To: Motor design
Subject: Kick-off, 200 W servo motor with holding brake

Builders of small handling and feeding machines want a compact AC servo motor for vertical axes that must not drop when power fails. Please design one with a holding brake and an absolute encoder. We plan 50,000 a year at a factory cost of 90 euros or less.

**Performance**
- 200 W from our 200 V amplifier, which gives 1.3 A continuously and 4.6 A at peak.
- 0.64 N m rated, 2.2 N m peak; 3,000 rpm rated, 6,000 rpm at most.
- Turning parts: 0.3 kg cm² or less.
- The shaft takes 245 N across its tip and 98 N along it. Bearings last 20,000 h at 3,000 rpm.
- The unpowered brake holds 1.2 N m and lets the shaft rock by 1° at most. It releases at 24 V DC less 10 %, and draws no more than 10 W at 24 V.
- The encoder resolves 22 bits a turn from 5 V, and counts turns on the amplifier's battery.

**Interfaces**
- Flange 60 mm square, pilot 50 h7 by 3 mm, four M5 cap screws on a 70 mm circle, driven from behind with a straight key.
- Shaft 14 h6, 30 mm long, key 5 x 5 x 20, M4 thread in the end.
- Customers keep their cables. Plugs: JAE JN4FT04SJ1-R (power), JAE JN4FT02SJ1-R (brake), TE 2174053-1 (encoder, wired as cable MR-J3ENCBL). All three go on one side.

**Limits**
- 125 mm behind the mounting face, inside the 60 mm square except on the plug side. 1.5 kg.
- IP65 with plugs on, except where the shaft leaves.
- Continuous rated torque at 40 °C, bolted to a 250 mm square aluminium plate, with insulation to class B (130 °C).

# The design

**What the numbers ask for**

Rated power is 0.64 N m × 314 rad/s = 201 W. A rotor 32 mm across and 22 mm long needs an air-gap shear of 0.64 / (2 × 17.7 cm³) = 18 kPa, and 62 kPa at peak. Surface magnets can give that. As a solid steel cylinder this rotor has 0.18 kg cm², which leaves room for shaft, hub and disc under 0.3.

The hardest shaft load is 245 N at the tip, 34.5 mm ahead of the front bearing's centre.

**Where the brake goes**

From the front come flange, stator, brake, rear bearing and encoder. The bearings stand 81.5 mm apart, so the front one carries 245 × 116 / 81.5 = 349 N. With 98 N of thrust and up to an estimated 50 N of preload, a 6202 (7.65 kN) sees 0.56 × 349 + 1.9 × 148 = 477 N and lasts about 23,000 h.

A brake ahead of the front bearing would push that bearing back by 30 mm. Its load would rise to 552 N and its life drop to 12,000 h, so that layout loses. A brake behind the rear bearing would share its space with the encoder's optics, or need another wall. Here one wall seats brake and bearing and keeps lining dust from the encoder.

The lengths are 7 mm of flange, 39 of frame, 45 of brake housing and 22.4 of cover: 113.4 mm.

**Housings that let a key past**

All sections behind the flange have recessed corners. In the frame, an M5 head of 8.5 mm clears the recess by 0.5 mm.

One cast pot for stator and brake would be 84 mm deep, and 1° of draft would cost 2.9 mm of bore diameter. I split it. The frame has a constant section, so it is sawn from 6063-T6 extrusion and bored. Two grooves in that section, 0.2 mm deep, take the labels, which would stand 0.1 mm outside the square on a plain side. They leave 1 mm of wall outside the middle O-ring's groove. Shield and brake housing are A380 die castings, turned at the fits. Four M3 x 80 screws tie the three together. At 31° off the centre lines a 6 mm head would stand 0.2 mm outside the square. At 32° on the same circle it ends 0.07 mm inside. The screws' holes keep 1.3 mm of wall to the O-ring grooves, but under the heads only 0.8 mm to the corner recesses. The encoder cover carries no shaft load, so it is moulded in PBT-GF30; a fourth metal housing would cost more machining and paint.

**Teeth wound one at a time**

Twelve teeth face ten poles. A one-piece core would need a winding needle in each slot, and a 2 mm lane for it would take 1 mm from each half slot's mean width of 3.2 mm. So the core is twelve keyed segments of 63 bonded sheets, wound singly and then welded into a ring. Each tooth has 96 turns of 0.355 mm wire: 9.5 mm² of copper in a half slot of 20 mm². Four coils in series have about 4.6 Ω, so 3 × 1.3² × 4.6 = 23 W cold and about 32 W hot. The core and the epoxy potting carry this heat to the frame. I estimate 110 °C in the coils.

Cogging repeats every 6°, so the rotor's two magnet rows are offset by 3°. At 6,000 rpm each 1.4 g magnet pulls with about 8 N, held by adhesive and a 0.2 mm glass-fibre band. The running gap is 0.4 mm.

I estimate 0.68 N m at 1.3 A and 2.28 N m at 4.6 A with hot magnets.

**Shaft and bearings**

The shaft is C45, turned and ground. At the inner end of the output keyway the tip load bends it with 245 × 23 = 5.6 N m. Counting only the 11 mm left under the key, that is 43 MPa. A notch factor of 2.5 for the keyway makes it 108 MPa; C45 endures about 250 MPa in rotating bending. Peak torque presses the key with 314 N, or about 10 MPa.

The front bearing's seat is 10.8 mm deep for an 11 mm ring, so a stamped stainless retainer nips it. The rear 6001 slides, preloaded by a wave washer at 40 N. The front journal's grip has to take inward thrust.

**A brake that must neither slip nor rock**

Six springs of 23.5 N clamp a phenolic disc between armature and plate. The disc bears only between 30 and 38 mm, at a mean radius of 17.1 mm. It holds 2 × 141 × 0.0171 × 0.35 = 1.7 N m, and 1.35 N m if friction falls to 0.28.

A hexagonal hub of 23.8 mm over corners with 0.1 mm play would rock by 1.0°, and the armature's guides add 0.3°. That exceeds the limit. An 18-tooth spline with the same play rocks by 0.1 / 11.25 rad = 0.5°, so the total is 0.8°.

Three ground spacers set the 0.15 mm air gap and guide the armature. Opening needs 147 N; I estimate a pull of 220 N at 21.6 V and 105 °C.

**Reading the shaft from one side**

A transmissive encoder needs a light source on the disc's far side, hence more length. A reflective glass disc needs one board behind it. The sensor stands 1.8 mm off the disc, and a magnet in the hub's end is meant for the turn counter, which has still to be designed. A PPS-GF40 carrier locates the board from the rear bearing's bore and backs the preload.

**Three plugs and their leads**

Receptacles are bought to fit the given plugs. The power and encoder bases are moulded round theirs; the brake's is screwed on over a foam gasket. Three phase leads run through a window in the frame to a ring-shaped connection board, and the earth lead ends on its own M3 screw. The brake's two leads pass a sleeved hole, with their slack in a pocket under the socket. Six encoder leads end in a keyed plug on a loop, so the cover lifts off before the plug is drawn. O-rings of 1 mm in 0.8 mm deep grooves seal the three joints.

**Processes that suit 50,000 a year**

- Stamped: laminations, retainer, balance rings, armature and brake plate. The last two are ground flat.
- Sintered: brake hub and magnet body, which saves cutting a spline and a deep ring groove.
- Moulded: insulators, bobbin, carrier, bases and soft shipping caps; the rigid pieces have draft.
- Hot-pressed, faced and broached: friction disc.
- Cold-headed: spacers and jack posts.
- Turned: encoder hub. Coiled: brake springs. Die-cut: gasket and labels. Etched: both boards.
- Bought: bearings, magnets, code disc, chips, receptacles and screws.

**Building and opening it**

The stator is wound, closed, wired, tested and potted in its frame. The rotor gets its front bearing, and the warmed shield drops over that. The stator slides on, then the rear housing with its finished brake, for which the shaft is turned until the spline finds the disc. After the tie screws come rear bearing, preload, carrier, code wheel and board. The encoder's offset is stored before the cover closes. Four screws open the cover; the potted winding can't be repaired.

**Check against the brief**

- Rated and peak torque: estimated 0.68 and 2.28 N m; to be tested. The peak has little margin, so saturation at 4.6 A must be calculated before dies are ordered.
- 6,000 rpm: to be tested. Back-EMF is about 0.52 / √3 × 628 = 190 V, so little voltage is left for torque. Magnets 50 K cooler give about 200 V, which leaves none. Whether the amplifier can weaken the field must be settled before release; fewer turns would cost torque.
- Inertia: estimated 0.24 kg cm²; to be tested.
- 245 N across: met, 108 MPa against about 250. Bearing life: met by calculation, 23,000 h against 20,000; grease life to be confirmed.
- 98 N along: to be tested. At the loosest k5 fit only 1 µm of interference, helped by the preload, resists inward thrust. The preload takes 40 N, and pressing can smooth that 1 µm away, so the journal needs retaining compound or a tighter fit, such as m5.
- Brake torque: 1.2 N m isn't shown. I calculate 1.35 N m at a friction of 0.28, but springs 10 % weak at a gap of 0.235 mm leave 1.19. The springs need a closer force tolerance; the lining's friction is to be tested. Rocking: 0.8° as drawn, but 0.035 mm more spline play, by tolerance or wear, reaches 1°, so hub and disc need tighter limits. Power: met, 7.9 W of 10. Release at 21.6 V: to be tested. I estimate release up to a gap of 0.235 mm, so wear is limited and there is no adjustment; how many emergency stops that allows has to be worked out.
- Encoder: 22 bits to be tested; counting turns missed. The board has no circuit for it yet: a sensor for the hub's magnet and a counter that runs on the battery have to be chosen and laid out. A disc 0.01 mm off centre errs by 0.05° once a turn. Sensor pin numbers and cable pinout must be confirmed before boards and leads are ordered.
- Flange, pilot and key: met as drawn; gauge pilot and shaft end. Shaft: met; it is 30 mm long, and 14 h6 as far as the pilot's front, 30 − 3 = 27 mm from the tip, where any hub stops. With 26 mm a hub pushed home would ride up the blend to 15 mm. That blend now lies inside the pilot; the front bearing sits 2 mm behind the pilot's front and keeps its whole grip.
- Plugs: all on one side, as drawn; their fit is to be tested. Check receptacle outlines against their makers' drawings before cutting moulds.
- Length: met, 113.4 mm of 125. Square: met, 60 mm, with labels and tie screws' heads inside it. Mass: met, 1.3 kg of 1.5.
- IP65: to be tested. Beside the earth pocket only 0.5 mm of flat frame lies under the power base, so sealant and potting must do the work.
- Heat: coils estimated at 110 °C and encoder board at 95 °C; to be tested.
- Cost: not costed, so 90 euros stays open until pieces and assembly are priced. Sintered brake parts, the extruded frame and the moulded cover serve it.

design.py (build123d, millimetres) builds the pieces and their assembly, and ends with product, the parts list, where each made piece names the folder of its shop programs. Its other words: bodies: what moves as one, the first standing still; joins: how the copies of a body hold; joints: a tree, each at 0 in the pose drawn; after: joints that move first; stops: copies that meet at the end of a range; springs: their two ends; cables: drawn only; order: each copy with the way it comes from, and how far; show: about six seconds of the product at work; stands: false if it is held, hung or bolted down; mounted: what a wall, door or bench holds; in_place: wound, tied or threaded where it sits; carries: the load of its use; yearly: how many are made in a year; spec: the ratings, loads, sizes and flows of such a product; drives: what moves each axis; tolerances: datums, sizes and fits that matter, by piece. Part 1 of 3:

FILE: design.py
"""AC servo motor, 200 W, 60 mm flange, with holding brake, absolute encoder and keyed shaft.

Motor axes: z runs backward from the mounting face, y is up, x is to the right as seen from behind.
"""
import math

from build123d import *


# ---- Body: stations along the axis and the section that all housings share
SQUARE = 60
FRAME_Z, HOUSING_Z, COVER_Z, END_Z = 7, 46, 91, 113.4
RECESS = 19.6  # the corners are recessed from here, for the key of the mounting screws
FRAME_RECESS_R, REAR_RECESS_R, EDGE_R = 6, 3.8, 1.2
TIE_PCD, TIE_ANGLE, COVER_PCD, LUG_ANGLE = 63.5, 32, 62, 31  # two pinwheels of screws, off the centre lines
TIE_SCREW, TIE_HEAD_Z, TIE_HOLE, NOTCH_R = 3, 81, 3.3, 4
DRAFT, CORE_DRAFT, POCKET_DRAFT = 0.5, 1, 3
STOCK, CAST_R = 0.4, 0.8  # left on castings for machining; radius in their pockets
LEAD_IN, RUN_OUT = 0.3, 2  # chamfer of fits; drilled depth under a blind thread
CORD, CORD_ROOM, CORD_DEPTH = 1, 1.3, 0.8  # O-rings at the three joints
SPIGOT_H, COVER_SPIGOT_H, SPIGOT_PLAY = 2, 2.5, 0.04
TAP_DRILL = {2: 1.6, 2.5: 2.05, 3: 2.5, 4: 3.3}
PITCH = {2: 0.4, 2.5: 0.45, 3: 0.5, 4: 0.7}

# ---- Front shield: 60 mm servo flange, pilot 50 h7, four M5 on a 70 mm circle
FLANGE_R, PILOT_D, PILOT_H, MOUNT_PCD, MOUNT_HOLE = 4, 50, 3, 70, 5.8
SHAFT_HOLE, SHAFT_HOLE_CHAMFER = 16.2, 0.4
EDGE_BREAK = 0.25  # on the flange's rim and the mouths of its holes
FRONT_BEARING = (15, 35, 11, 21.4)  # 6202 C3: bore, outside, width, inner ring
FRONT_BEARING_Z, RELIEF_D, RELIEF = -1, 27, 0.4
FRONT_SEAT_D, SEAT_LIMITS = FRONT_BEARING[1] - 0.02, (-0.033, -0.008)  # ISO 286 N7; the retainer holds the ring when the aluminium is warm
BOSS_D, SHIELD_POCKET_D, SHIELD_FLOOR_Z = 41, 50.6, 2.5
RIBS, RIB_W, RIB_Z, LOBE_W = 6, 2, 6.5, 6.5  # every other rib is a lobe for a screw of the retainer
RETAINER_D, RETAINER_BORE, RETAINER_T, RETAINER_NIP = 48, 31, 1, 0.2  # clamps the outer ring, which is up to 0.12 under its width
RETAINER_PCD, RETAINER_SCREW, RETAINER_HOLE, RETAINER_THREAD_L = 41.4, 2.5, 2.7, 6  # outside the rotor, where a driver reaches
RETAINER_Z = FRONT_BEARING_Z + FRONT_BEARING[2]
BOSS_Z = RETAINER_Z - RETAINER_NIP

# ---- Stator
FRAME_L = HOUSING_Z - FRAME_Z
FRONT_BORE, CORE_D, CORE_BORE, BOND = 54, 55, 33.2, 0.02
TEETH, SHEET, SHEETS, STACK_Z = 12, 0.35, 63, 18.5
STACK_L = SHEET * SHEETS
TOOTH_W, SHOE_Y, YOKE_Y, SLOT_OPENING = 4.8, 17.8, 24, 2.4
STACK_END_Z = STACK_Z + STACK_L
TONGUE_R, TONGUE_AT, SEAM_GROOVE = 0.6, 26.1, 0.3  # keys each segment into the next; the weld lies in the groove
LINER_T, LINER_LAP, LINER_OVERHANG, LINER_PLAY = 0.125, 3, 1.2, 0.04  # film round each side of a coil
END_PLATE, CHEEK_T, CHEEK_W, CHEEK_H = 1.5, 0.9, (8.4, 9), (3.8, 5.2)  # tooth insulator; its cheeks at the shoe and at the yoke
PEG_HOLE, PEG_PLAY, PEG_L, PEG_Y = 1.2, 0.12, 1.5, 25.6  # locates the insulator; the gate on its foot keeps 0.6 from the frame
TERMINAL_R, TERMINAL_PIN, TERMINAL_GRIP = 17, (0.7, 6), 2  # two pins a tooth, evenly spaced all round
TERMINAL_POST_D, TERMINAL_POST_Z, BOARD_REST_H = 2, 1.2, 5.6  # the posts clear the rotor's end; the board rests on the outer cheeks
WIRE_D, WRAP_D, WRAP_H, WRAP_Z = 0.4, 1.5, 1.2, 4  # each end of a coil is wrapped three times round its pin
BOARD_T = 1.6
RING_Z, RING_D, RING_BORE = STACK_END_Z + BOARD_REST_H, 50, 26.6  # connection board
LEAD_ANGLE, PHASE_PAD_R, TERMINAL_HOLE, LEAD_HOLE = 105, 23.4, 1, 0.8  # each phase lead has a gap between two teeth to itself
RESIN_Z, RESIN_REAR_D, RESIN_REAR_BORE, ROTOR_CLEAR = (12.8, 49.1), 51.4, 25.6, 1.1  # the potted winding
LABEL = (28, 26, 0.1)  # one on each side, without its print
LABEL_Z, LABEL_SINK, LABEL_PLAY = 27, 0.2, 0.6  # each lies in a groove of the frame's section

# ---- Shaft: end 14 h6 x 30 with key DIN 6885 A 5 x 5 x 20
SHAFT_D, SHAFT_OUT, SHAFT_USABLE, SHAFT_CHAMFER, SHAFT_BLEND = 14, 30, 27, 0.5, 1
KEY, KEYWAY_DEPTH, KEY_FROM_TIP, KEY_ANGLE = (5, 20), 3, 3, 40
END_THREAD, END_THREAD_L, END_DRILL_L, CENTRE_R = 4, 15, 18, 2.4
COLLAR_D, CORE_SEAT_D, NECK_D, HUB_SEAT_D, STUB_D = 19, 16, 15.6, 14, 8
CORE_PRESS, JOURNAL_PRESS, KEY_PRESS = 0.03, 0.006, 0.02  # interference: knurled core seat, journals k5, keyways P9
JOURNAL_LIMITS = (0.001, 0.009)  # ISO 286 k5; the front journal's grip takes the inward thrust
HUB_PLAY, STUB_PLAY = 0.04, 0.02  # the brake hub is bonded, the encoder hub slid on
HUB_KEY, HUB_KEYWAY_DEPTH = (4, 10), 2.5  # DIN 6885 A 4 x 4 x 10
SHAFT_END_Z, FLAT_DEPTH, FLAT_L = 98, 0.5, 4

# ---- Rotor
POLES, ROTOR_SHEET, ROTOR_SHEETS, SKEW = 10, 0.5, 44, 3
ROTOR_L = ROTOR_SHEET * ROTOR_SHEETS
SEAT_Y, SEAT_W, NIB_H = 13.4, 7.8, 0.5
CLOCKING_HOLE, CLOCKING_R = 2, 10.7
MAGNET_W, MAGNET_EDGE, ROTOR_D, BAND_T = 7.7, 1.4, 32, 0.2
BALANCE_D, BALANCE_T = 28, 1.5

# ---- Brake housing
HOUSING_L = COVER_Z - HOUSING_Z
CAVITY_D, WALL_Z, BRAKE_SEAT_L = 52, 81.5, 3
REAR_BEARING = (12, 28, 8, 17.1)  # 6001: bore, outside, width, inner ring
REAR_BEARING_Z, SLIDING_PLAY = 82, 0.01
WAVE_OD, WAVE_ID, WAVE_T, WAVE_H, WAVE_FREE = 27.6, 23, 0.3, 1.4, 2.8  # drawn at its fitted height
SHIM = (20, 28, 0.5)  # DIN 988; keeps the wave washer off the carrier's plastic
COVER_SPIGOT_D = 51
KIDNEY_R, KIDNEY_Z, WEB_W = (17.3, 24), 84.2, 5.6
COVER_SCREW, COVER_THREAD_L, SOCKET_SCREW, SOCKET_THREAD_L, SOCKET_DRILL_L = 3, 6.5, 2, 4, 5.6
PAD_Y, PAD_SIZE, PAD_SHIFT, PAD_R = 29.5, (29, 18), 4, 2  # flat for the brake socket
SLACK_D, SLACK_DEPTH, BRAKE_LEAD_HOLE, BRAKE_LEAD_AT = 9, 2.8, 3, (0, -2.8)  # a pocket keeps the slack of the brake's leads out of the brake
SLEEVE_BORE, SLEEVE_L = 2, 3.2  # lines their hole

# ---- Brake
BRAKE_D, BRAKE_BORE, BRAKE_L, BRAKE_PCD, BRAKE_TURN = 50, 15, 21, 44, 80
BRAKE_Z = WALL_Z - BRAKE_L
WINDOW_R, WINDOW_DEPTH, BRAKE_PLAY, BODY_CHAMFER, LAND = (13.1, 19.1), 17.5, 0.14, 0.7, 0.2
AIR_GAP, ARMATURE_D, ARMATURE_T, DISC_T, PLATE_T, PLATE_D, PLATE_BORE = 0.15, 49.6, 3, 3.5, 2, 51, 25
ARMATURE_Z = BRAKE_Z - AIR_GAP - ARMATURE_T
DISC_Z = ARMATURE_Z - DISC_T
PLATE_Z = DISC_Z - PLATE_T
DISC_D, LINING_BORE, DISC_RELIEF = 38, 30, 0.2  # the disc bears only outside LINING_BORE
SPLINES, SPLINE_PITCH_D, SPLINE_ROOT_D, SPLINE_TIP_D, FLANK_ANGLE = 18, 22.5, 21, 23.8, 25
SPLINE_PLAY, SPLINE_CLEAR, SPLINE_LEAD = 0.1, 0.15, 0.5  # between the flanks; over tips and roots; lead-in of hub and disc
BRAKE_HUB_L, HUB_CLEAR = 11, 0.5
BRAKE_HUB_Z = ARMATURE_Z - HUB_CLEAR - BRAKE_HUB_L
SPRINGS, SPRING_D, SPRING_WIRE, SPRING_COILS, SPRING_L, SPRING_FREE, SPRING_POCKET = 6, 4, 0.7, 11, 12, 15.8, 4.2
SPACER_D, SPACER_L, SPACER_PLAY = 4, BRAKE_Z - DISC_Z, 0.12
BRAKE_SCREW, BRAKE_HOLE, BRAKE_THREAD_L = 2.5, 2.7, 5.5
SPRING_ANGLE, SPACER_ANGLE, SLOT_ANGLE, RIM_NOTCH_ANGLE = 30, 60, -12, -6.5  # from a mounting screw
LEAD_SLOT_W, LEAD_SLOT_DEPTH, RIM_NOTCH_W, RIM_NOTCH_R = 3, 4, 11, DISC_D / 2  # the heads of the mounting screws pass outside the disc
BOBBIN_L, BOBBIN_WALL, BOBBIN_PLAY = 17.2, 0.9, 0.1
BOBBIN_FLARE, BOBBIN_FILLET, GATE_FLAT = 0.1, 0.5, 0.5  # the flanges thicken toward their rounded roots; a flat on their rims sinks the gate

# ---- Encoder
COVER_L, COVER_WALL, THIN_LUG, THICK_LUG, COVER_HOLE = END_Z - COVER_Z, 2, 2.5, 5.5, 3.3
TOWER_Y, TOWER_W, TOWER_H, TOWER_L, TOWER_WINDOW = 31.5, 22, 4, 19, (14.6, 15.2)
ENCODER_HUB_Z = REAR_BEARING_Z + REAR_BEARING[2]
SEAT_FLOOR_Z = ENCODER_HUB_Z + WAVE_H + SHIM[2]
ENCODER_HUB_D, ENCODER_HUB_L, HUB_BORE_L, HUB_FLANGE_D, HUB_FLANGE_T = 15, 12, 8.6, 20, 1
SET_SCREW, SET_SCREW_Z = 2.5, 96.2
CODE_DISC, CODE_DISC_Z, CODE_TRACK_R, COUNT_MAGNET = (26, 11.6, 1), 100.3, 10.6, (6, 2)
CARRIER_Z, CARRIER_H, CARRIER_WALL, EAR_W, EAR_T = COVER_Z + COVER_SPIGOT_H, 10.5, 1.4, 5.8, 2
CARRIER_BORE, CARRIER_PLAY, HUB_HOLE, KEY_SLOT_W = 30, 0.06, 19, 4
POST_PCD, POST_D, POST_HOLE, POST_HOLE_L, POST_ANGLE = 37, 4.8, 1.9, 7.5, 65
ENCODER_BOARD_Z, ENCODER_BOARD_D, ENCODER_BOARD_HOLE = CARRIER_Z + CARRIER_H, 44, 2.4
SENSOR, SENSOR_ANGLE = (5, 5, 0.9), 180
HEADER, HEADER_AT, HEADER_PITCH = (8, 5.4, 3), (6, 15.2), 1

# ---- Sockets. Their own z points up from the base and their y toward the shaft end.
POWER_AT, POWER_BASE, POWER_SHROUD = (-6, 36.4), (26.4, 18, 3.2), (14.4, 7.2, 6)
POWER_POSTS, POWER_PINS, PIN_PITCH, BASE_BEAD = (20, 12), 4, 3.2, (0.8, 0.15)
JACK_HEAD, JACK_D, JACK_PLAY, JACK_SLOT = (3.8, 0.9), 3.1, 0.1, (0.6, 0.5)  # four jack posts hold the base and take the plug's screws
JACK_SCREW, JACK_STUD_L, JACK_THREAD_L, PLUG_SCREW, PLUG_THREAD_L = 2.5, 2.5, 3.2, 2, 2.2
JACK_NECK = (1.95, 0.5)  # relief under the shoulder, which lets it seat
LEAD_WINDOW, LEAD_WINDOW_AT, WINDOW_CORNER = (14, 13), (-4.9, 36.6), 2.5  # in the frame: along and across the motor
EARTH_X, EARTH_SCREW, EARTH_SEAT, EARTH_DEPTH, TAG_TURN = -14.6, 3, (11, 6.6), 2, 25
TAG_D, TAG_T, TAG_W, TAG_REACH, LOCK_WASHER = 5.5, 0.3, 2, 5, (3.1, 5.6, 1)
BRAKE_AT, BRAKE_SOCKET_TURN, BRAKE_BASE, BRAKE_SHROUD = (9, 56.2), -12, (19, 15.4, 4), (8.4, 6.6, 5.4)
BRAKE_PLUG_HOLES, BRAKE_FEET = [(7.1, 5.3), (-7.1, -5.3)], [(-7, 6.3), (5.5, -6.3)]  # the rear screw keeps clear of a tie screw
FOOT_R, FOOT_T, STOP_R, FOOT_HOLE, PLUG_HOLE, CONTACT_ROOM = 2.3, 2.5, 1.9, 2.2, 1.7, 7
SOCKET_WASHERS = ((4.3, 0.3), (3.8, 0.5))  # plain and spring washer, captive on the screw
GASKET_T, GASKET_SEATED = 2, 1.3  # closed-cell foam, squeezed by 35 %
ENCODER_AT, PLATFORM, PLATFORM_STEP, PLATFORM_LIP = (9.5, 100.6), (27.8, 21.5, 2), (24, 18, 0.6), (1.6, 1.2)
ENCODER_BLOCK, ENCODER_MOUTH, ENCODER_INSERTS, SIGNAL_PITCH = (19, 13, 4.2), (10, 6.4), (14.4, 8.4), 1.8
INSERT_D, INSERT_L, INSERT_BOSS, LOW_WALL = 3, 2, (4, 0.3), 1
SHROUD_WALL, SHROUD_R, BLOCK_R, LATCH = 0.9, 1.2, 2.2, (0.45, 1.6, 2.4)
PIN_FLOOR, SIGNAL_FLOOR, MOUTH_KEY, ANCHOR = 2, 1.4, 1.4, 0.8  # a flange anchors each socket that is moulded into a base
RIM_T, ENCODER_RIM_H, RIM_PLAY, WELD_BAND = 1.2, 3, 0.15, (0.12, 1)  # shear joint of the encoder base: what melts a side, and its depth
CONTACT_PIN, SIGNAL_PIN = (1, 7, 1.6, 0.5), (0.6, 4.2, 1, 0.3)  # diameter, length, collar and its height
PIN_TAIL, BRAKE_PIN_TAIL, PIN_COLLAR_Z = 1.5, 2, 0.6
CAP_ROOM = 0.2  # over the shroud
POWER_CAP, BRAKE_CAP, ENCODER_CAP = (1.5, 5.4, 9.7, 0.25), (1.5, 4.6, 8.6, 0.25), (1, 3.9, 7.6, 0.5)  # wall, shoulder, tip, and stretch a side


def polar(radius, angle):
    return radius * math.cos(math.radians(angle)), radius * math.sin(math.radians(angle))


def lean(depth, angle=DRAFT):
    return depth * math.tan(math.radians(angle))


TIE_SCREWS = [polar(TIE_PCD / 2, 90 * k - TIE_ANGLE) for k in range(4)]
COVER_SCREWS = [polar(COVER_PCD / 2, 90 * k + LUG_ANGLE) for k in range(4)]
MOUNT_HOLES = [polar(MOUNT_PCD / 2, 90 * k + 45) for k in range(4)]
BRAKE_MOUNTS = [polar(BRAKE_PCD / 2, BRAKE_TURN + 120 * k) for k in range(3)]
RETAINER_SCREWS = [polar(RETAINER_PCD / 2, 120 * k) for k in range(3)]
PHASE_GAPS = [LEAD_ANGLE + 360 / TEETH * k for k in (1, 0, -1)]  # U, V, W
PHASE_PADS = [polar(PHASE_PAD_R, angle) for angle in PHASE_GAPS]
COIL_ENDS = [[polar(TERMINAL_R, 90 + 360 / TEETH * (k + side / 4)) for side in (-1, 1)] for k in range(TEETH)]
BOARD_POSTS = [polar(POST_PCD / 2, BRAKE_TURN + POST_ANGLE + 120 * k) for k in range(3)]
POWER_PIN_X = [PIN_PITCH * (k - (POWER_PINS - 1) / 2) for k in range(POWER_PINS)]  # earth, U, V, W
BRAKE_PIN_X = [-PIN_PITCH / 2, PIN_PITCH / 2]
SIGNAL_PINS = [(SIGNAL_PITCH * (k - 4) / 2, SIGNAL_PITCH / 2 * (-1) ** k) for k in range(9)]
TURNED_OVER = Rot(Y=180)


def corners(size):
    return [(sx * size[0] / 2, sy * size[1] / 2) for sx in (1, -1) for sy in (1, -1)]


def on_top(at, height, turn=0):
    """The place of a socket at (x, z) on top of the motor."""
    return Plane((at[0], height, at[1]), (1, 0, 0), (0, 1, 0)).location * Rot(Z=turn)


def half_section(points):
    """A profile of (radius, z) points, to revolve about the axis."""
    with BuildSketch(Plane.XZ) as profile:
        Polygon(*points, align=None)
    return profile.sketch


def ring_section(bore, outside, z0, z1):
    return half_section([(bore / 2, z0), (outside / 2, z0), (outside / 2, z1), (bore / 2, z1)])


def drill_point(d):
    """The height of the 140 degree cone under the core hole of a thread."""
    return lean(TAP_DRILL[d] / 2, 20)


def tapped_hole(d, thread, drilled):
    """A blind tapped hole that goes down from z = 0."""
    core = TAP_DRILL[d] / 2
    with BuildPart() as hole:
        revolve(half_section([(0, 0), (d / 2, 0), (d / 2, -thread), (core, -thread), (core, -drilled), (0, -drilled - drill_point(d))]), Axis.Z)
    return hole.part


def body_section(z, recess_r, inset=0, notches=()):
    """The square with its recessed corners, drawn in by inset, less the notches for screw heads at the given angles."""
    with BuildSketch(Plane.XY.offset(z)) as section:
        Rectangle(SQUARE - 2 * inset, SQUARE - 2 * inset)
        with GridLocations(2 * RECESS + SQUARE, 2 * RECESS + SQUARE, 2, 2):
            RectangleRounded(SQUARE + 2 * inset, SQUARE + 2 * inset, recess_r + inset, mode=Mode.SUBTRACT)
        for angle in notches:
            x, y = polar(TIE_PCD / 2, angle)
            with Locations((x + math.copysign(SQUARE / 2 - NOTCH_R, x), y + math.copysign(SQUARE / 2 - NOTCH_R, y))):
                RectangleRounded(SQUARE + 2 * inset, SQUARE + 2 * inset, NOTCH_R + inset, mode=Mode.SUBTRACT)
        fillet(corners_of(section), EDGE_R - inset)
    return section.sketch


def corners_of(sketch):
    """The vertices where the outline turns sharply."""
    ends = [(edge @ end, edge % end) for edge in sketch.edges() for end in (0, 1)]
    ways = [(vertex, [way for at, way in ends if (at - Vector(vertex)).length < 1e-5]) for vertex in sketch.vertices()]
    return [vertex for vertex, (a, b) in ways if a.cross(b).length > 0.01]


# ================================================================ housings


def front_shield_casting():
    with BuildPart() as casting:
        parting = FRAME_Z + STOCK
        with BuildSketch(Plane.XY.offset(parting)):
            RectangleRounded(SQUARE, SQUARE, FLANGE_R)
        extrude(amount=-(FRAME_Z + 2 * STOCK), taper=CORE_DRAFT)
        with BuildSketch(Plane.XY.offset(-STOCK)):
            Circle(PILOT_D / 2 + STOCK + lean(PILOT_H, POCKET_DRAFT))
        extrude(amount=-PILOT_H, taper=POCKET_DRAFT)
        with BuildSketch(Plane.XY.offset(parting)):
            Circle(FRONT_BORE / 2 + STOCK + lean(SPIGOT_H, POCKET_DRAFT))
        extrude(amount=SPIGOT_H, taper=POCKET_DRAFT)
        with BuildSketch(Plane.XY.offset(SHIELD_FLOOR_Z)):
            Circle(SHIELD_POCKET_D / 2)
        extrude(amount=FRAME_Z, taper=-POCKET_DRAFT, mode=Mode.SUBTRACT)
        with BuildSketch(Plane.XY.offset(SHIELD_FLOOR_Z)):
            Circle(BOSS_D / 2 + lean(BOSS_Z - SHIELD_FLOOR_Z, 2))
        extrude(amount=BOSS_Z + STOCK - SHIELD_FLOOR_Z, taper=2)
        fillet(casting.edges().filter_by_position(Axis.Z, SHIELD_FLOOR_Z - 0.01, SHIELD_FLOOR_Z + 0.01), CAST_R)
        with BuildSketch(Plane.XY.offset(SHIELD_FLOOR_Z)):
            with PolarLocations((BOSS_D + SHIELD_POCKET_D) / 4, RIBS):
                Rectangle((SHIELD_POCKET_D - BOSS_D) / 2 + RIB_W, RIB_W)
        extrude(amount=RIB_Z - SHIELD_FLOOR_Z, taper=POCKET_DRAFT)
        with BuildSketch(Plane.XY.offset(SHIELD_FLOOR_Z)):
            with PolarLocations((BOSS_D + SHIELD_POCKET_D) / 4, 3):
                RectangleRounded(LOBE_W + 1, LOBE_W, 1)
        extrude(amount=BOSS_Z + STOCK - SHIELD_FLOOR_Z, taper=2)
        with BuildSketch(Plane.XY.offset(BOSS_Z + STOCK)):  # cored bearing seat
            Circle(FRONT_BEARING[1] / 2 - STOCK)
        extrude(amount=FRONT_BEARING_Z - BOSS_Z, taper=2, mode=Mode.SUBTRACT)
        with BuildSketch(Plane.XY.offset(FRONT_BEARING_Z + STOCK)):  # clears the inner ring
            Circle(RELIEF_D / 2)
        extrude(amount=-STOCK - RELIEF, taper=30, mode=Mode.SUBTRACT)
        with BuildSketch(Plane.XY.offset(-PILOT_H - STOCK)):
            Circle(SHAFT_HOLE / 2 - STOCK)
        extrude(amount=PILOT_H, taper=5, mode=Mode.SUBTRACT)
        with BuildSketch(Plane.XY.offset(-STOCK)):
            with Locations(*MOUNT_HOLES):
                Circle(MOUNT_HOLE / 2 - STOCK / 2)
        extrude(amount=FRAME_Z + 2 * STOCK, taper=POCKET_DRAFT, mode=Mode.SUBTRACT)
    return casting.part


SHIELD_FRONT = [(SHAFT_HOLE / 2, -PILOT_H), (PILOT_D / 2 - LEAD_IN, -PILOT_H), (PILOT_D / 2, LEAD_IN - PILOT_H), (PILOT_D / 2, 0), (SQUARE, 0)]
SHIELD_SPIGOT_R = (FRONT_BORE - SPIGOT_PLAY) / 2
SHIELD_BACK = [(RETAINER_D / 2, FRAME_Z + SPIGOT_H), (SHIELD_SPIGOT_R - LEAD_IN, FRAME_Z + SPIGOT_H), (SHIELD_SPIGOT_R, FRAME_Z + SPIGOT_H - LEAD_IN),
               (SHIELD_SPIGOT_R, FRAME_Z), (SQUARE, FRAME_Z)]
SHIELD_BORE = [(FRONT_SEAT_D / 2 + LEAD_IN, BOSS_Z), (FRONT_SEAT_D / 2, BOSS_Z - LEAD_IN), (FRONT_SEAT_D / 2, FRONT_BEARING_Z),
               (SHAFT_HOLE / 2, FRONT_BEARING_Z), (SHAFT_HOLE / 2, SHAFT_HOLE_CHAMFER - PILOT_H), (SHAFT_HOLE / 2 + SHAFT_HOLE_CHAMFER, -PILOT_H)]


def make_front_shield():
    with BuildPart() as shield:
        add(front_shield_casting())
        revolve(half_section([(0, -PILOT_H), *SHIELD_FRONT[1:], (SQUARE, -2 * PILOT_H), (0, -2 * PILOT_H)]), Axis.Z, mode=Mode.SUBTRACT)
        revolve(half_section([*SHIELD_BACK, (SQUARE, BOSS_Z + 1), (0, BOSS_Z + 1), (0, BOSS_Z), (RETAINER_D / 2, BOSS_Z)]), Axis.Z, mode=Mode.SUBTRACT)
        revolve(half_section([(0, BOSS_Z), *SHIELD_BORE, (0, -PILOT_H)]), Axis.Z, mode=Mode.SUBTRACT)
        with Locations(*[(x, y, BOSS_Z) for x, y in RETAINER_SCREWS]):
            add(tapped_hole(RETAINER_SCREW, RETAINER_THREAD_L, RETAINER_THREAD_L + RUN_OUT), mode=Mode.SUBTRACT)
        with Locations(*MOUNT_HOLES):
            Hole(MOUNT_HOLE / 2)
        with Locations(*TIE_SCREWS):
            Hole(TIE_SCREW / 2)
        for z in (0, FRAME_Z):
            face = shield.faces().filter_by(Plane.XY).filter_by_position(Axis.Z, z - 0.01, z + 0.01).sort_by(SortBy.AREA)[-1]
            chamfer([edge for edge in face.edges() if math.hypot((edge @ 0.5).X, (edge @ 0.5).Y) > FRONT_BORE / 2], EDGE_BREAK)
    return shield.part


def make_bearing_retainer():
    with BuildPart() as retainer:
        with BuildSketch():
            Circle(RETAINER_D / 2)
            Circle(RETAINER_BORE / 2, mode=Mode.SUBTRACT)
            with Locations(*RETAINER_SCREWS):
                Circle(RETAINER_HOLE / 2, mode=Mode.SUBTRACT)
        extrude(amount=RETAINER_T)
    return retainer.part


def frame_section():
    with BuildSketch() as section:
        add(body_section(0, FRAME_RECESS_R))
        Circle(FRONT_BORE / 2 - STOCK, mode=Mode.SUBTRACT)
        with Locations(*TIE_SCREWS):
            Circle(TIE_HOLE / 2, mode=Mode.SUBTRACT)
        with Locations((SQUARE / 2, 0), (-SQUARE / 2, 0)):  # grooves keep the labels within the square
            Rectangle(2 * LABEL_SINK, LABEL[1] + LABEL_PLAY, mode=Mode.SUBTRACT)
    return section.sketch


FRAME_BORE = [(CORE_D / 2 + CORD_ROOM, FRAME_L), (CORE_D / 2 + CORD_ROOM, FRAME_L - CORD_DEPTH), (CORE_D / 2 + LEAD_IN, FRAME_L - CORD_DEPTH),
              (CORE_D / 2, FRAME_L - CORD_DEPTH - 2 * LEAD_IN), (CORE_D / 2, STACK_Z - FRAME_Z), (FRONT_BORE / 2, STACK_Z - FRAME_Z), (FRONT_BORE / 2, CORD_DEPTH),
              (FRONT_BORE / 2 + CORD_ROOM, CORD_DEPTH), (FRONT_BORE / 2 + CORD_ROOM, 0)]
IN_FRAME = Pos(Z=-FRAME_Z)
POWER_SEAT, WINDOW_MOUTH = on_top(POWER_AT, SQUARE / 2), on_top(LEAD_WINDOW_AT, SQUARE / 2, 90)
EARTH_FLOOR = on_top((EARTH_X, POWER_AT[1]), SQUARE / 2 - EARTH_DEPTH)
EARTH_POCKET, WINDOW_L = EARTH_FLOOR * Pos((EARTH_SEAT[0] - EARTH_SEAT[1]) / 2, 0), 6
THROUGH_POSTS, BLIND_POSTS = corners(POWER_POSTS)[:2], corners(POWER_POSTS)[2:]  # the wall is thin near the middle


def make_stator_frame():
    with BuildPart() as frame:
        extrude(frame_section(), amount=FRAME_L)
        revolve(half_section([(0, FRAME_L), *FRAME_BORE, (0, 0)]), Axis.Z, mode=Mode.SUBTRACT)
        with BuildSketch(Plane(IN_FRAME * WINDOW_MOUTH)):
            RectangleRounded(*LEAD_WINDOW, WINDOW_CORNER)
        extrude(amount=-WINDOW_L, mode=Mode.SUBTRACT)
        with BuildSketch(Plane(IN_FRAME * EARTH_POCKET)):  # bare seat of the earth tag
            RectangleRounded(*EARTH_SEAT, EARTH_SCREW)
        extrude(amount=EARTH_DEPTH, mode=Mode.SUBTRACT)
        with BuildSketch(Plane(IN_FRAME * EARTH_FLOOR)):
            Circle(EARTH_SCREW / 2)
        extrude(amount=-SQUARE / 4, mode=Mode.SUBTRACT)
        with BuildSketch(Plane(IN_FRAME * POWER_SEAT)):
            with Locations(*THROUGH_POSTS):
                Circle(JACK_SCREW / 2)
        extrude(amount=-WINDOW_L, mode=Mode.SUBTRACT)
        with Locations(IN_FRAME * POWER_SEAT), Locations(*BLIND_POSTS):
            add(tapped_hole(JACK_SCREW, JACK_THREAD_L, JACK_THREAD_L + RUN_OUT), mode=Mode.SUBTRACT)
    return frame.part


TIE_NOTCHES = [90 * k - TIE_ANGLE for k in range(4)]
COVER_NOTCHES = [90 * k + LUG_ANGLE for k in range(4)]
HOUSING_INSET = lean(HOUSING_L + STOCK)
BRAKE_SOCKET_SEAT = on_top((BRAKE_AT[0], BRAKE_AT[1] - HOUSING_Z), PAD_Y, BRAKE_SOCKET_TURN)


def brake_housing_casting():
    """From the joint with the frame at z = 0."""
    wall, step, spigot = WALL_Z - HOUSING_Z, TIE_HEAD_Z - HOUSING_Z, HOUSING_L + COVER_SPIGOT_H + STOCK
    with BuildPart() as casting:
        extrude(body_section(-STOCK, REAR_RECESS_R), amount=step + STOCK, taper=DRAFT)
        extrude(body_section(step, REAR_RECESS_R, lean(step + STOCK), TIE_NOTCHES), amount=HOUSING_L + STOCK - step, taper=DRAFT)
        with BuildSketch(Plane.XY.offset(-STOCK)):
            Circle(CORE_D / 2 + STOCK + lean(SPIGOT_H, POCKET_DRAFT))
        extrude(amount=-SPIGOT_H, taper=POCKET_DRAFT)
        with BuildSketch(Plane.XY.offset(HOUSING_L + STOCK)):
            Circle(COVER_SPIGOT_D / 2 + STOCK + lean(COVER_SPIGOT_H, POCKET_DRAFT))
        extrude(amount=COVER_SPIGOT_H, taper=POCKET_DRAFT)
        mouth, ledge = -SPIGOT_H - STOCK, wall - BRAKE_SEAT_L
        revolve(half_section([(0, mouth), (CAVITY_D / 2, mouth), (CAVITY_D / 2 - lean(ledge - mouth, CORE_DRAFT), ledge), (BRAKE_D / 2 - STOCK, ledge),
                              (BRAKE_D / 2 - STOCK - lean(BRAKE_SEAT_L, POCKET_DRAFT), wall - STOCK), (REAR_BEARING[1] / 2 - STOCK, wall - STOCK),
                              (REAR_BEARING[1] / 2 - STOCK - lean(spigot - wall, 2), spigot), (0, spigot)]), Axis.Z, mode=Mode.SUBTRACT)
        with BuildSketch(Plane.XY.offset(spigot)) as kidneys:  # cored out round the bearing
            Circle(KIDNEY_R[1])
            Circle(KIDNEY_R[0], mode=Mode.SUBTRACT)
            with PolarLocations(BRAKE_PCD / 2, 3, BRAKE_TURN):
                Rectangle(BRAKE_PCD / 2, WEB_W, mode=Mode.SUBTRACT)
            fillet(kidneys.vertices(), 2)
        extrude(amount=KIDNEY_Z - HOUSING_Z - spigot, taper=POCKET_DRAFT, mode=Mode.SUBTRACT)
        fillet(casting.edges().filter_by_position(Axis.Z, KIDNEY_Z - HOUSING_Z - 0.01, KIDNEY_Z - HOUSING_Z + 0.01), CAST_R)
        with BuildSketch(Plane.XY.offset(HOUSING_L + STOCK)):  # leads for the drill
            with Locations(*COVER_SCREWS):
                Circle(TAP_DRILL[COVER_SCREW] / 2)
        extrude(amount=-COVER_THREAD_L - 1, taper=POCKET_DRAFT, mode=Mode.SUBTRACT)
        with BuildSketch(Plane.XY.offset(spigot)):
            with Locations(*BRAKE_MOUNTS):
                Circle(TAP_DRILL[BRAKE_SCREW] / 2)
        extrude(amount=KIDNEY_Z - HOUSING_Z - spigot, taper=2, mode=Mode.SUBTRACT)
    return casting.part


HOUSING_SPIGOT_R, COVER_SPIGOT_R = (CORE_D - SPIGOT_PLAY) / 2, COVER_SPIGOT_D / 2
HOUSING_FRONT = [(CAVITY_D / 2 - 1, -SPIGOT_H), (HOUSING_SPIGOT_R - LEAD_IN, -SPIGOT_H), (HOUSING_SPIGOT_R, LEAD_IN - SPIGOT_H), (HOUSING_SPIGOT_R, 0), (SQUARE, 0)]
HOUSING_BACK = [(r, z - HOUSING_Z) for r, z in [
    (REAR_BEARING[1] / 2 - 1, CARRIER_Z), (COVER_SPIGOT_R - LEAD_IN, CARRIER_Z), (COVER_SPIGOT_R, CARRIER_Z - LEAD_IN), (COVER_SPIGOT_R, COVER_Z), (SQUARE, COVER_Z)]]
REAR_SEAT_R = (REAR_BEARING[1] + SLIDING_PLAY) / 2
HOUSING_BORE = [(r, z - HOUSING_Z) for r, z in [
    (BRAKE_D / 2 + LEAD_IN, WALL_Z - BRAKE_SEAT_L), (BRAKE_D / 2, WALL_Z - BRAKE_SEAT_L + LEAD_IN), (BRAKE_D / 2, WALL_Z), (REAR_SEAT_R + LEAD_IN, WALL_Z),
    (REAR_SEAT_R, WALL_Z + LEAD_IN), (REAR_SEAT_R, CARRIER_Z - LEAD_IN), (REAR_SEAT_R + LEAD_IN, CARRIER_Z)]]  # the bearing goes in from behind


def make_brake_housing():
    with BuildPart() as housing:
        add(brake_housing_casting())
        revolve(half_section([*HOUSING_FRONT, (SQUARE, -2 * SPIGOT_H), (HOUSING_FRONT[0][0], -2 * SPIGOT_H)]), Axis.Z, mode=Mode.SUBTRACT)
        revolve(half_section([*HOUSING_BACK, (SQUARE, SQUARE), (HOUSING_BACK[0][0], SQUARE)]), Axis.Z, mode=Mode.SUBTRACT)
        revolve(half_section([(0, HOUSING_BORE[0][1]), *HOUSING_BORE, (0, HOUSING_BORE[-1][1])]), Axis.Z, mode=Mode.SUBTRACT)
        with Locations(*TIE_SCREWS):
            Hole(TIE_HOLE / 2)
        with Locations(*[(x, y, HOUSING_L) for x, y in COVER_SCREWS]):
            add(tapped_hole(COVER_SCREW, COVER_THREAD_L, COVER_THREAD_L + RUN_OUT), mode=Mode.SUBTRACT)
        with Locations(*BRAKE_MOUNTS):  # tapped through: the brake's screws from the front, the carrier's from behind
            Hole(BRAKE_SCREW / 2)
        with BuildSketch(Plane(BRAKE_SOCKET_SEAT)):
            with Locations((-PAD_SHIFT, 0)):
                RectangleRounded(*PAD_SIZE, PAD_R)
        extrude(amount=1, mode=Mode.SUBTRACT)
        with BuildSketch(Plane(BRAKE_SOCKET_SEAT)):
            Circle(SLACK_D / 2)
        extrude(amount=-SLACK_DEPTH, mode=Mode.SUBTRACT)
        with BuildSketch(Plane(BRAKE_SOCKET_SEAT)):
            with Locations(BRAKE_LEAD_AT):
                Circle(BRAKE_LEAD_HOLE / 2)
            with Locations(BRAKE_FEET[0]):  # the wall is too thin here for a blind thread
                Circle(SOCKET_SCREW / 2)
        extrude(amount=-SQUARE / 4, mode=Mode.SUBTRACT)
        with Locations(BRAKE_SOCKET_SEAT * Pos(*BRAKE_FEET[1])):
            add(tapped_hole(SOCKET_SCREW, SOCKET_THREAD_L, SOCKET_DRILL_L), mode=Mode.SUBTRACT)
    return housing.part


COVER_BORE = COVER_SPIGOT_D + 0.45  # room for the moulding's scatter; the O-ring seals on the joint face
TOWER_AT = (ENCODER_AT[0], ENCODER_AT[1] - COVER_Z)


def tower_window():
    with BuildPart() as window:
        with BuildSketch(Plane(on_top(TOWER_AT, TOWER_Y))):
            RectangleRounded(*TOWER_WINDOW, 2)
        extrude(amount=-SQUARE / 4, taper=CORE_DRAFT)
    return window.part


def make_encoder_cover():
    """From the joint with the brake housing at z = 0."""
    with BuildPart() as cover:
        free_notches = [angle for angle in TIE_NOTCHES if angle != 90 - TIE_ANGLE]  # the socket's tower fills one
        for z0, z1, notches in ((0, THIN_LUG, []), (THIN_LUG, THICK_LUG, COVER_NOTCHES), (THICK_LUG, COVER_L, COVER_NOTCHES + free_notches)):
            loft([body_section(z, REAR_RECESS_R, HOUSING_INSET + lean(z), notches) for z in (z0, z1)], ruled=True)
        with BuildSketch():  # the socket's tower
            with Locations((ENCODER_AT[0], TOWER_Y)):
                RectangleRounded(TOWER_W, 2 * TOWER_H, 1.5)
        extrude(amount=TOWER_L, taper=DRAFT)
        with Locations((0, TOWER_Y, 0)):
            Box(SQUARE, SQUARE, SQUARE, align=(Align.CENTER, Align.MIN, Align.CENTER), mode=Mode.SUBTRACT)
        floor = COVER_L - COVER_WALL
        revolve(half_section([(0, 0), (COVER_SPIGOT_R + CORD_ROOM, 0), (COVER_SPIGOT_R + CORD_ROOM, CORD_DEPTH), (COVER_BORE / 2, CORD_DEPTH),
                              (COVER_BORE / 2 - lean(floor - 1 - CORD_DEPTH, CORE_DRAFT), floor - 1), (COVER_BORE / 2 - 1.4, floor), (0, floor)]),
                Axis.Z, mode=Mode.SUBTRACT)
        add(tower_window(), mode=Mode.SUBTRACT)
        with BuildSketch():
            with Locations(*COVER_SCREWS):
                Circle(COVER_HOLE / 2)
        extrude(amount=THIN_LUG, mode=Mode.SUBTRACT)
    return cover.part


def make_label():
    with BuildPart() as label:
        with BuildSketch():
            RectangleRounded(*LABEL[:2], 1.5)
        extrude(amount=LABEL[2])
    return label.part


# ================================================================ stator


HALF_TOOTH = 180 / TEETH


def tooth_section():
    """One tooth, which points down the y axis to the bore."""
    with BuildSketch() as flat:
        Polygon((0, BOND), polar(CORE_D, 90 - HALF_TOOTH), polar(CORE_D, 90 + HALF_TOOTH), align=None)
        Circle(CORE_D / 2 - BOND, mode=Mode.INTERSECT)
        Circle(CORE_BORE / 2, mode=Mode.SUBTRACT)
        shoe = lean(CORE_BORE / 2, HALF_TOOTH) - SLOT_OPENING / 2
        for side in (1, -1):
            slot = [(TOOTH_W / 2, YOKE_Y), (TOOTH_W / 2, SHOE_Y), (shoe, SHOE_Y - 0.7), (shoe, 0), (SQUARE / 4, 0), (SQUARE / 4, YOKE_Y)]
            Polygon(*[(side * x, y) for x, y in slot][::side], align=None, mode=Mode.SUBTRACT)
        fillet([v for v in flat.vertices() if abs(abs(v.X) - shoe) < 0.01], 0.2)
        chamfer([v for v in flat.vertices() if math.hypot(v.X, v.Y) > CORE_D / 2 - 2 * BOND], SEAM_GROOVE)
        with PolarLocations(TONGUE_AT, 1, 90 - HALF_TOOTH):
            Circle(TONGUE_R)
        with PolarLocations(TONGUE_AT, 1, 90 + HALF_TOOTH):
            Circle(TONGUE_R + BOND, mode=Mode.SUBTRACT)
        with Locations((0, PEG_Y)):
            Circle(PEG_HOLE / 2, mode=Mode.SUBTRACT)
    return flat.sketch


def make_stator_lamination():
    with BuildPart() as lamination:
        extrude(tooth_section(), amount=SHEET)
    return lamination.part


FLANK_X, SLOT_Y = TOOTH_W / 2 + BOND, (SHOE_Y + BOND, YOKE_Y - BOND)
LINER_L, LINER_X = STACK_L + 2 * LINER_OVERHANG, FLANK_X + LINER_T + LINER_PLAY
COIL_Y = (SLOT_Y[0] + LINER_T + LINER_PLAY, SLOT_Y[1] - LINER_T - LINER_PLAY)
COIL_L, FLAPS = STACK_L + 2 * END_PLATE, 2 * LINER_T + BOND


def beside_slot_middle(y, inset):
    """The point at y that lies inset from this tooth's side of the slot's middle."""
    return lean(y, HALF_TOOTH) - (BOND + inset) / math.cos(math.radians(HALF_TOOTH)), y


def make_slot_liner():
    """Film that encloses one side of a coil, about the middle of the stack. After winding, its short flap is folded up and its long flap down over it."""
    (shoe, yoke), inside = SLOT_Y, FLANK_X + LINER_T
    with BuildPart() as liner:
        with BuildSketch():
            Polygon(beside_slot_middle(shoe, 0), beside_slot_middle(yoke, 0), (FLANK_X, yoke), (FLANK_X, shoe), beside_slot_middle(shoe, FLAPS - LINER_T),
                    beside_slot_middle(shoe + LINER_LAP, FLAPS - LINER_T), beside_slot_middle(shoe + LINER_LAP, FLAPS), beside_slot_middle(shoe + LINER_T, FLAPS),
                    (inside, shoe + LINER_T), (inside, yoke - LINER_T), beside_slot_middle(yoke - LINER_T, LINER_T), beside_slot_middle(shoe, LINER_T), align=None)
        extrude(amount=LINER_L / 2, both=True)
    return liner.part


def insulator_body(heights):
    """It sits on one end of the stack at z = 0: a crown for the wire between two cheeks, and a peg in the yoke."""
    with BuildPart() as insulator:
        for y, side, width, height in zip((SHOE_Y, YOKE_Y), (Align.MAX, Align.MIN), CHEEK_W, heights):
            with BuildSketch():
                with Locations((0, y)):
                    Rectangle(width, CHEEK_T, align=(Align.CENTER, side))
            extrude(amount=height, taper=DRAFT)
        with BuildSketch(Plane.XZ.offset(CHEEK_T / 2 - SHOE_Y)) as crown:  # the wire turns over its rounded edges
            Rectangle(TOOTH_W, END_PLATE, align=(Align.CENTER, Align.MIN))
            fillet(crown.vertices().group_by(Axis.Y)[-1], 0.8)
        extrude(amount=SHOE_Y - YOKE_Y - CHEEK_T)
        with BuildSketch():  # foot
            with Locations((0, YOKE_Y + CHEEK_T / 2)):
                Rectangle(2 * PEG_HOLE, PEG_Y + PEG_HOLE - YOKE_Y - CHEEK_T, align=(Align.CENTER, Align.MIN))
        extrude(amount=CHEEK_T)
        with BuildSketch():
            with Locations((0, PEG_Y)):
                Circle((PEG_HOLE - PEG_PLAY) / 2)
        extrude(amount=-PEG_L, taper=POCKET_DRAFT)
    return insulator.part


def make_tooth_insulator():
    return insulator_body(CHEEK_H)


TERMINAL_Z = CHEEK_H[0] - TERMINAL_GRIP
TERMINAL_PLACES = [Pos(x, y, TERMINAL_Z) for x, y in COIL_ENDS[0]]


def make_terminal_insulator():
    """The rear insulator: two posts are moulded round the pins for the coil's ends, and the outer cheek carries the board."""
    with BuildPart() as insulator:
        add(insulator_body((CHEEK_H[0], BOARD_REST_H)))
        with BuildSketch(Plane.XY.offset(TERMINAL_POST_Z)):
            with Locations(*COIL_ENDS[0]):
                Circle(TERMINAL_POST_D / 2)
        extrude(amount=CHEEK_H[0] - TERMINAL_POST_Z)
        with Locations(*TERMINAL_PLACES):
            add(make_terminal_pin(), mode=Mode.SUBTRACT)
    return insulator.part


def make_terminal_pin():
    with BuildPart() as pin:
        Cylinder(TERMINAL_PIN[0] / 2, TERMINAL_PIN[1], align=(Align.CENTER, Align.CENTER, Align.MIN))
        chamfer(pin.edges().filter_by(GeomType.CIRCLE), 0.2)
    return pin.part


def coil_envelope(span):
    """The outside of the turns between two heights on the tooth, with both wire ends, about the middle of the stack."""
    with BuildPart() as envelope:
        for y in span:
            build = beside_slot_middle(y, FLAPS + LINER_PLAY)[0] - LINER_X
            with BuildSketch(Plane.XZ.offset(-y)):
                RectangleRounded(2 * (LINER_X + build), COIL_L + 2 * build, build + 0.8)
        loft()
        with BuildSketch(Plane.XY.offset(STACK_L / 2 + WRAP_Z)):
            with Locations(*COIL_ENDS[0]):
                Circle(WRAP_D / 2)
        extrude(amount=WRAP_H)
        with BuildSketch(Plane.XY.offset(STACK_L / 2 + WRAP_Z)):
            with Locations(*COIL_ENDS[0]):
                Rectangle(WIRE_D, YOKE_Y - SHOE_Y, align=(Align.CENTER, Align.MIN))
        extrude(amount=WIRE_D)
    return envelope.part


def make_coil():
    """96 turns in layers, drawn as their envelope."""
    with BuildPart() as coil:
        add(coil_envelope(COIL_Y))
        with BuildSketch(Plane.XZ):
            RectangleRounded(2 * LINER_X, COIL_L, END_PLATE - LINER_OVERHANG)
        extrude(amount=-CORE_D, mode=Mode.SUBTRACT)
        with Locations(*COIL_ENDS[0]):
            Hole(TERMINAL_PIN[0] / 2)
    return coil.part


def make_connection_board():
    with BuildPart() as board:
        with BuildSketch():
            Circle(RING_D / 2)
            Circle(RING_BORE / 2, mode=Mode.SUBTRACT)
            with Locations(*[end for ends in COIL_ENDS for end in ends]):
                Circle(TERMINAL_HOLE / 2, mode=Mode.SUBTRACT)
            with Locations(*PHASE_PADS):
                Circle(LEAD_HOLE / 2, mode=Mode.SUBTRACT)
        extrude(amount=BOARD_T)
    return board.part


def make_stator_resin():
    """Cast under vacuum round a mandrel. It seals end turns, slot openings, board, leads, earth screw and the power socket's tails;
    what soaks in between turns and film is left out"""
    (front, rear), bore, stack_middle, soak = RESIN_Z, CORE_BORE / 2, STACK_Z + STACK_L / 2, 0.1
    spigot, magnets, ring = HOUSING_Z - SPIGOT_H - LEAD_IN, STACK_Z + ROTOR_L + ROTOR_CLEAR, STACK_Z + ROTOR_L + BALANCE_T + ROTOR_CLEAR
    with BuildPart() as resin:
        revolve(ring_section(CORE_BORE, FRONT_BORE, front, STACK_Z), Axis.Z)
        revolve(half_section([(bore, STACK_END_Z), (CORE_D / 2, STACK_END_Z), (CORE_D / 2, spigot), (RESIN_REAR_D / 2, spigot),
                              (RESIN_REAR_D / 2 - lean(rear - spigot, CORE_DRAFT), rear), (RESIN_REAR_BORE / 2, rear), (RESIN_REAR_BORE / 2, ring),
                              (BALANCE_D / 2 + ROTOR_CLEAR, ring), (BALANCE_D / 2 + ROTOR_CLEAR, magnets), (bore, magnets)]), Axis.Z)
        with BuildSketch(Plane(WINDOW_MOUTH)):
            RectangleRounded(*LEAD_WINDOW, WINDOW_CORNER)
        extrude(amount=-WINDOW_L)
        with BuildSketch(Plane(EARTH_POCKET)):
            RectangleRounded(*EARTH_SEAT, EARTH_SCREW)
        extrude(amount=EARTH_DEPTH)
        with Locations(POWER_SEAT):
            add(tail_room())
        revolve(ring_section(RING_BORE, RING_D, RING_Z, RING_Z + BOARD_T), Axis.Z, mode=Mode.SUBTRACT)
        with BuildSketch(Plane.XY.offset(STACK_END_Z + TERMINAL_Z)):  # terminal pins
            with Locations(*[end for ends in COIL_ENDS for end in ends]):
                Circle(TERMINAL_PIN[0] / 2)
        extrude(amount=TERMINAL_PIN[1], mode=Mode.SUBTRACT)
        with Locations(POWER_SEAT), Locations(*POWER_PIN_PLACES):
            add(make_contact_pin(), mode=Mode.SUBTRACT)
        with BuildSketch(Plane(EARTH_FLOOR * Rot(Z=TAG_TURN))):  # earth tag and screw
            SlotCenterPoint((TAG_REACH / 2, 0), (TAG_REACH, 0), TAG_W)
        extrude(amount=TAG_T, mode=Mode.SUBTRACT)
        with BuildSketch(Plane(EARTH_FLOOR)):
            Circle(BUTTON_HEADS[EARTH_SCREW][0] / 2)
        extrude(amount=TAG_T + LOCK_WASHER[2] + BUTTON_HEADS[EARTH_SCREW][1], mode=Mode.SUBTRACT)
        revolve(ring_section(CORE_BORE, CORE_D, STACK_Z, STACK_END_Z), Axis.Z, mode=Mode.SUBTRACT)
        with BuildSketch(Plane.XY.offset(STACK_Z)):  # slot openings
            RegularPolygon(SHOE_Y - soak, TEETH, major_radius=False, rotation=HALF_TOOTH)
            Circle(bore + soak, mode=Mode.SUBTRACT)
            with PolarLocations(0, TEETH):
                add(tooth_section(), mode=Mode.SUBTRACT)
        extrude(amount=STACK_L)
        with BuildSketch(Plane.XY.offset(stack_middle)):  # liners
            RegularPolygon(YOKE_Y + soak / 2, TEETH, major_radius=False, rotation=HALF_TOOTH)
            RegularPolygon(SHOE_Y - soak / 2, TEETH, major_radius=False, rotation=HALF_TOOTH, mode=Mode.SUBTRACT)
        extrude(amount=LINER_L / 2, both=True, mode=Mode.SUBTRACT)
        for place, piece in ((Pos(Z=stack_middle), coil_envelope((SHOE_Y - soak, YOKE_Y + soak))), (Pos(Z=STACK_Z) * TURNED_OVER, make_tooth_insulator()),
                             (Pos(Z=STACK_END_Z), make_terminal_insulator())):
            with PolarLocations(0, TEETH), Locations(place):
                add(piece, mode=Mode.SUBTRACT)
    return resin.part


# ================================================================ rotor

KEY_Z = -SHAFT_OUT + KEY_FROM_TIP + KEY[1] / 2
HUB_KEY_Z = BRAKE_HUB_Z + BRAKE_HUB_L / 2
KNURL_Z = (STACK_Z - BALANCE_T, STACK_Z + ROTOR_L + BALANCE_T)

SHAFT_STEPS = [  # diameter, and the z where it ends
    (SHAFT_D, SHAFT_USABLE - SHAFT_OUT), (FRONT_BEARING[0] + JOURNAL_PRESS, RETAINER_Z), (COLLAR_D, KNURL_Z[0]), (CORE_SEAT_D + CORE_PRESS, KNURL_Z[1]),
    (NECK_D, BRAKE_HUB_Z), (HUB_SEAT_D - HUB_PLAY, BRAKE_HUB_Z + BRAKE_HUB_L), (HUB_SEAT_D - 0.2, REAR_BEARING_Z), (REAR_BEARING[0] + JOURNAL_PRESS, ENCODER_HUB_Z),
    (STUB_D - STUB_PLAY, SHAFT_END_Z)]


BLEND_START, BLEND_RISE = (SHAFT_D / 2, SHAFT_USABLE - SHAFT_OUT), (SHAFT_STEPS[1][0] - SHAFT_D) / 2
BLEND_END = (BLEND_START[0] + BLEND_RISE, BLEND_START[1] + math.sqrt(SHAFT_BLEND**2 - (SHAFT_BLEND - BLEND_RISE) ** 2))
OUTPUT_END = [(SHAFT_D / 2 - SHAFT_CHAMFER, -SHAFT_OUT), (SHAFT_D / 2, SHAFT_CHAMFER - SHAFT_OUT), BLEND_START]


def shaft_outline():
    """(radius, z) from the blend behind the output end to the encoder end; each step has its lead-in."""
    points = [BLEND_END]
    for (d, z), (d_next, _) in zip(SHAFT_STEPS[1:], SHAFT_STEPS[2:] + [(0, 0)]):
        r, r_next = d / 2, d_next / 2
        edge = min(LEAD_IN, abs(r - r_next))
        step = [(r, z), (r_next - edge, z), (r_next, z + edge)] if r_next > r else [(r, z - edge), (r - edge, z), (r_next, z)]
        points += [p for k, p in enumerate(step) if k == 0 or math.dist(p, step[k - 1]) > 1e-6]
    return points[:-1]


def make_shaft():
    with BuildPart() as shaft:
        with BuildSketch(Plane.XZ):
            with BuildLine():
                Polyline(*shaft_outline(), (0, SHAFT_END_Z), (0, -SHAFT_OUT), *OUTPUT_END)
                TangentArc(BLEND_START, BLEND_END, tangent=(0, 1))
            make_face()
        revolve(axis=Axis.Z)
        with Locations(Location((0, 0, -SHAFT_OUT), (180, 0, 0))):
            add(tapped_hole(END_THREAD, END_THREAD_L, END_DRILL_L), mode=Mode.SUBTRACT)
        revolve(half_section([(0, -SHAFT_OUT), (CENTRE_R, -SHAFT_OUT), (0, lean(CENTRE_R, 60) - SHAFT_OUT)]), Axis.Z, mode=Mode.SUBTRACT)  # 60 degree centre
        for (width, length), z, floor in ((KEY, KEY_Z, SHAFT_D / 2 - KEYWAY_DEPTH), (HUB_KEY, HUB_KEY_Z, HUB_SEAT_D / 2 - HUB_KEYWAY_DEPTH)):
            with BuildSketch(Plane(on_top((0, z), floor))):
                SlotOverall(length, width - KEY_PRESS, rotation=90)
            extrude(amount=width, mode=Mode.SUBTRACT)
        with BuildSketch(Plane(on_top((0, SHAFT_END_Z), STUB_D / 2 - FLAT_DEPTH))):  # for the encoder hub's set screw
            Rectangle(STUB_D, 2 * FLAT_L)
        extrude(amount=1, mode=Mode.SUBTRACT)
    return shaft.part


def make_rotor_lamination():
    """The two holes lie half the skew off a pole: with one pack turned over, they line up when the packs are skewed."""
    with BuildPart() as lamination:
        with BuildSketch():
            RegularPolygon(SEAT_Y + NIB_H, POLES, major_radius=False)
            with PolarLocations(SEAT_Y + NIB_H, POLES, 90):  # nibs stay between the magnets' seats
                Rectangle(2 * NIB_H, SEAT_W, mode=Mode.SUBTRACT)
            Circle(CORE_SEAT_D / 2, mode=Mode.SUBTRACT)
            with PolarLocations(CLOCKING_R, 2, 90 + SKEW / 2):
                Circle(CLOCKING_HOLE / 2, mode=Mode.SUBTRACT)
        extrude(amount=ROTOR_SHEET)
    return lamination.part


def make_balance_ring():
    with BuildPart() as ring:
        revolve(ring_section(CORE_SEAT_D + 0.15, BALANCE_D, 0, BALANCE_T), Axis.Z)
    return ring.part


def make_magnet():
    foot = SEAT_Y + BOND
    with BuildPart() as magnet:
        with BuildSketch():
            with BuildLine():
                sides = Polyline((-MAGNET_W / 2, foot + MAGNET_EDGE), (-MAGNET_W / 2, foot), (MAGNET_W / 2, foot), (MAGNET_W / 2, foot + MAGNET_EDGE))
                ThreePointArc(sides @ 1, (0, ROTOR_D / 2), sides @ 0)
            make_face()
        extrude(amount=ROTOR_L / 2)
    return magnet.part


def make_magnet_band():
    with BuildPart() as band:
        revolve(ring_section(ROTOR_D, ROTOR_D + 2 * BAND_T, 0, ROTOR_L), Axis.Z)
    return band.part


# ================================================================ brake; a mounting screw lies on each piece's x axis

BRAKE_OUTSIDE_R = (BRAKE_D - BRAKE_PLAY) / 2


def brake_body_compact(stock=0):
    """As pressed, with stock on the pole faces at z = 0; the chamfers end in lands for the punch."""
    inner, outer = BRAKE_BORE / 2, BRAKE_OUTSIDE_R
    with BuildPart() as compact:
        revolve(half_section([(inner, -stock), (outer, -stock), (outer, BRAKE_L - BODY_CHAMFER), (outer - LAND, BRAKE_L - BODY_CHAMFER), (outer - LAND - BODY_CHAMFER, BRAKE_L),
                              (inner + LAND + BODY_CHAMFER, BRAKE_L), (inner + LAND, BRAKE_L - BODY_CHAMFER), (inner, BRAKE_L - BODY_CHAMFER)]), Axis.Z)
        revolve(ring_section(2 * WINDOW_R[0], 2 * WINDOW_R[1], -stock, WINDOW_DEPTH), Axis.Z, mode=Mode.SUBTRACT)
        with PolarLocations(BRAKE_PCD / 2, 3):
            Hole(BRAKE_HOLE / 2)
    return compact.part


def make_brake_body():
    with BuildPart() as body:
        add(brake_body_compact())
        with BuildSketch():
            with PolarLocations(BRAKE_PCD / 2, SPRINGS, SPRING_ANGLE):
                Circle(SPRING_POCKET / 2)
        extrude(amount=SPRING_L - AIR_GAP, mode=Mode.SUBTRACT)
        with PolarLocations(BRAKE_PCD / 2, 3, SPACER_ANGLE):
            add(tapped_hole(BRAKE_SCREW, BRAKE_THREAD_L, BRAKE_THREAD_L + RUN_OUT), rotation=(180, 0, 0), mode=Mode.SUBTRACT)
        with BuildSketch():
            with PolarLocations(BRAKE_PCD / 2, 1, SLOT_ANGLE):
                Rectangle(BRAKE_D / 5, LEAD_SLOT_W)
        extrude(amount=LEAD_SLOT_DEPTH, mode=Mode.SUBTRACT)
    return body.part


BOBBIN_R = (WINDOW_R[0] + BOBBIN_PLAY, WINDOW_R[1] - BOBBIN_PLAY)
BOBBIN_CORE_R = BOBBIN_R[0] + lean(BOBBIN_L) + BOBBIN_WALL
COIL_R, FLANGE_ROOT = BOBBIN_R[1] - GATE_FLAT, BOBBIN_WALL + BOBBIN_FLARE
BOBBIN_ROUND = BOBBIN_FILLET + BOBBIN_WALL


def make_bobbin():
    inner, outer = BOBBIN_R
    with BuildPart() as bobbin:
        with BuildSketch(Plane.XZ) as section:
            Polygon((inner + lean(BOBBIN_L), 0), (outer, 0), (outer, BOBBIN_WALL), (BOBBIN_CORE_R, FLANGE_ROOT), (BOBBIN_CORE_R, BOBBIN_L - FLANGE_ROOT),
                    (outer, BOBBIN_L - BOBBIN_WALL), (outer, BOBBIN_L), (inner, BOBBIN_L), align=None)
            fillet(section.vertices().sort_by(Axis.X)[:2], BOBBIN_ROUND)
            fillet([v for v in section.vertices() if abs(v.X - BOBBIN_CORE_R) < 0.01], BOBBIN_FILLET)
        revolve(axis=Axis.Z)
        with BuildSketch():  # flat for the gate, drafted toward both slides
            Polygon((0, -COIL_R), (-outer, lean(outer, CORE_DRAFT) - COIL_R), (0, -2 * outer), (outer, lean(outer, CORE_DRAFT) - COIL_R), align=None)
        extrude(amount=BOBBIN_L, mode=Mode.SUBTRACT)
    return bobbin.part


def make_brake_coil():
    """Twenty ordered layers, drawn as their envelope."""
    with BuildPart() as coil:
        with BuildSketch(Plane.XZ) as section:
            with Locations((BOBBIN_CORE_R, BOBBIN_L / 2)):
                Rectangle(COIL_R - BOBBIN_CORE_R, BOBBIN_L - 2 * FLANGE_ROOT, align=(Align.MIN, Align.CENTER))
            fillet(section.vertices().group_by(Axis.X)[0], BOBBIN_FILLET)
        revolve(axis=Axis.Z)
    return coil.part
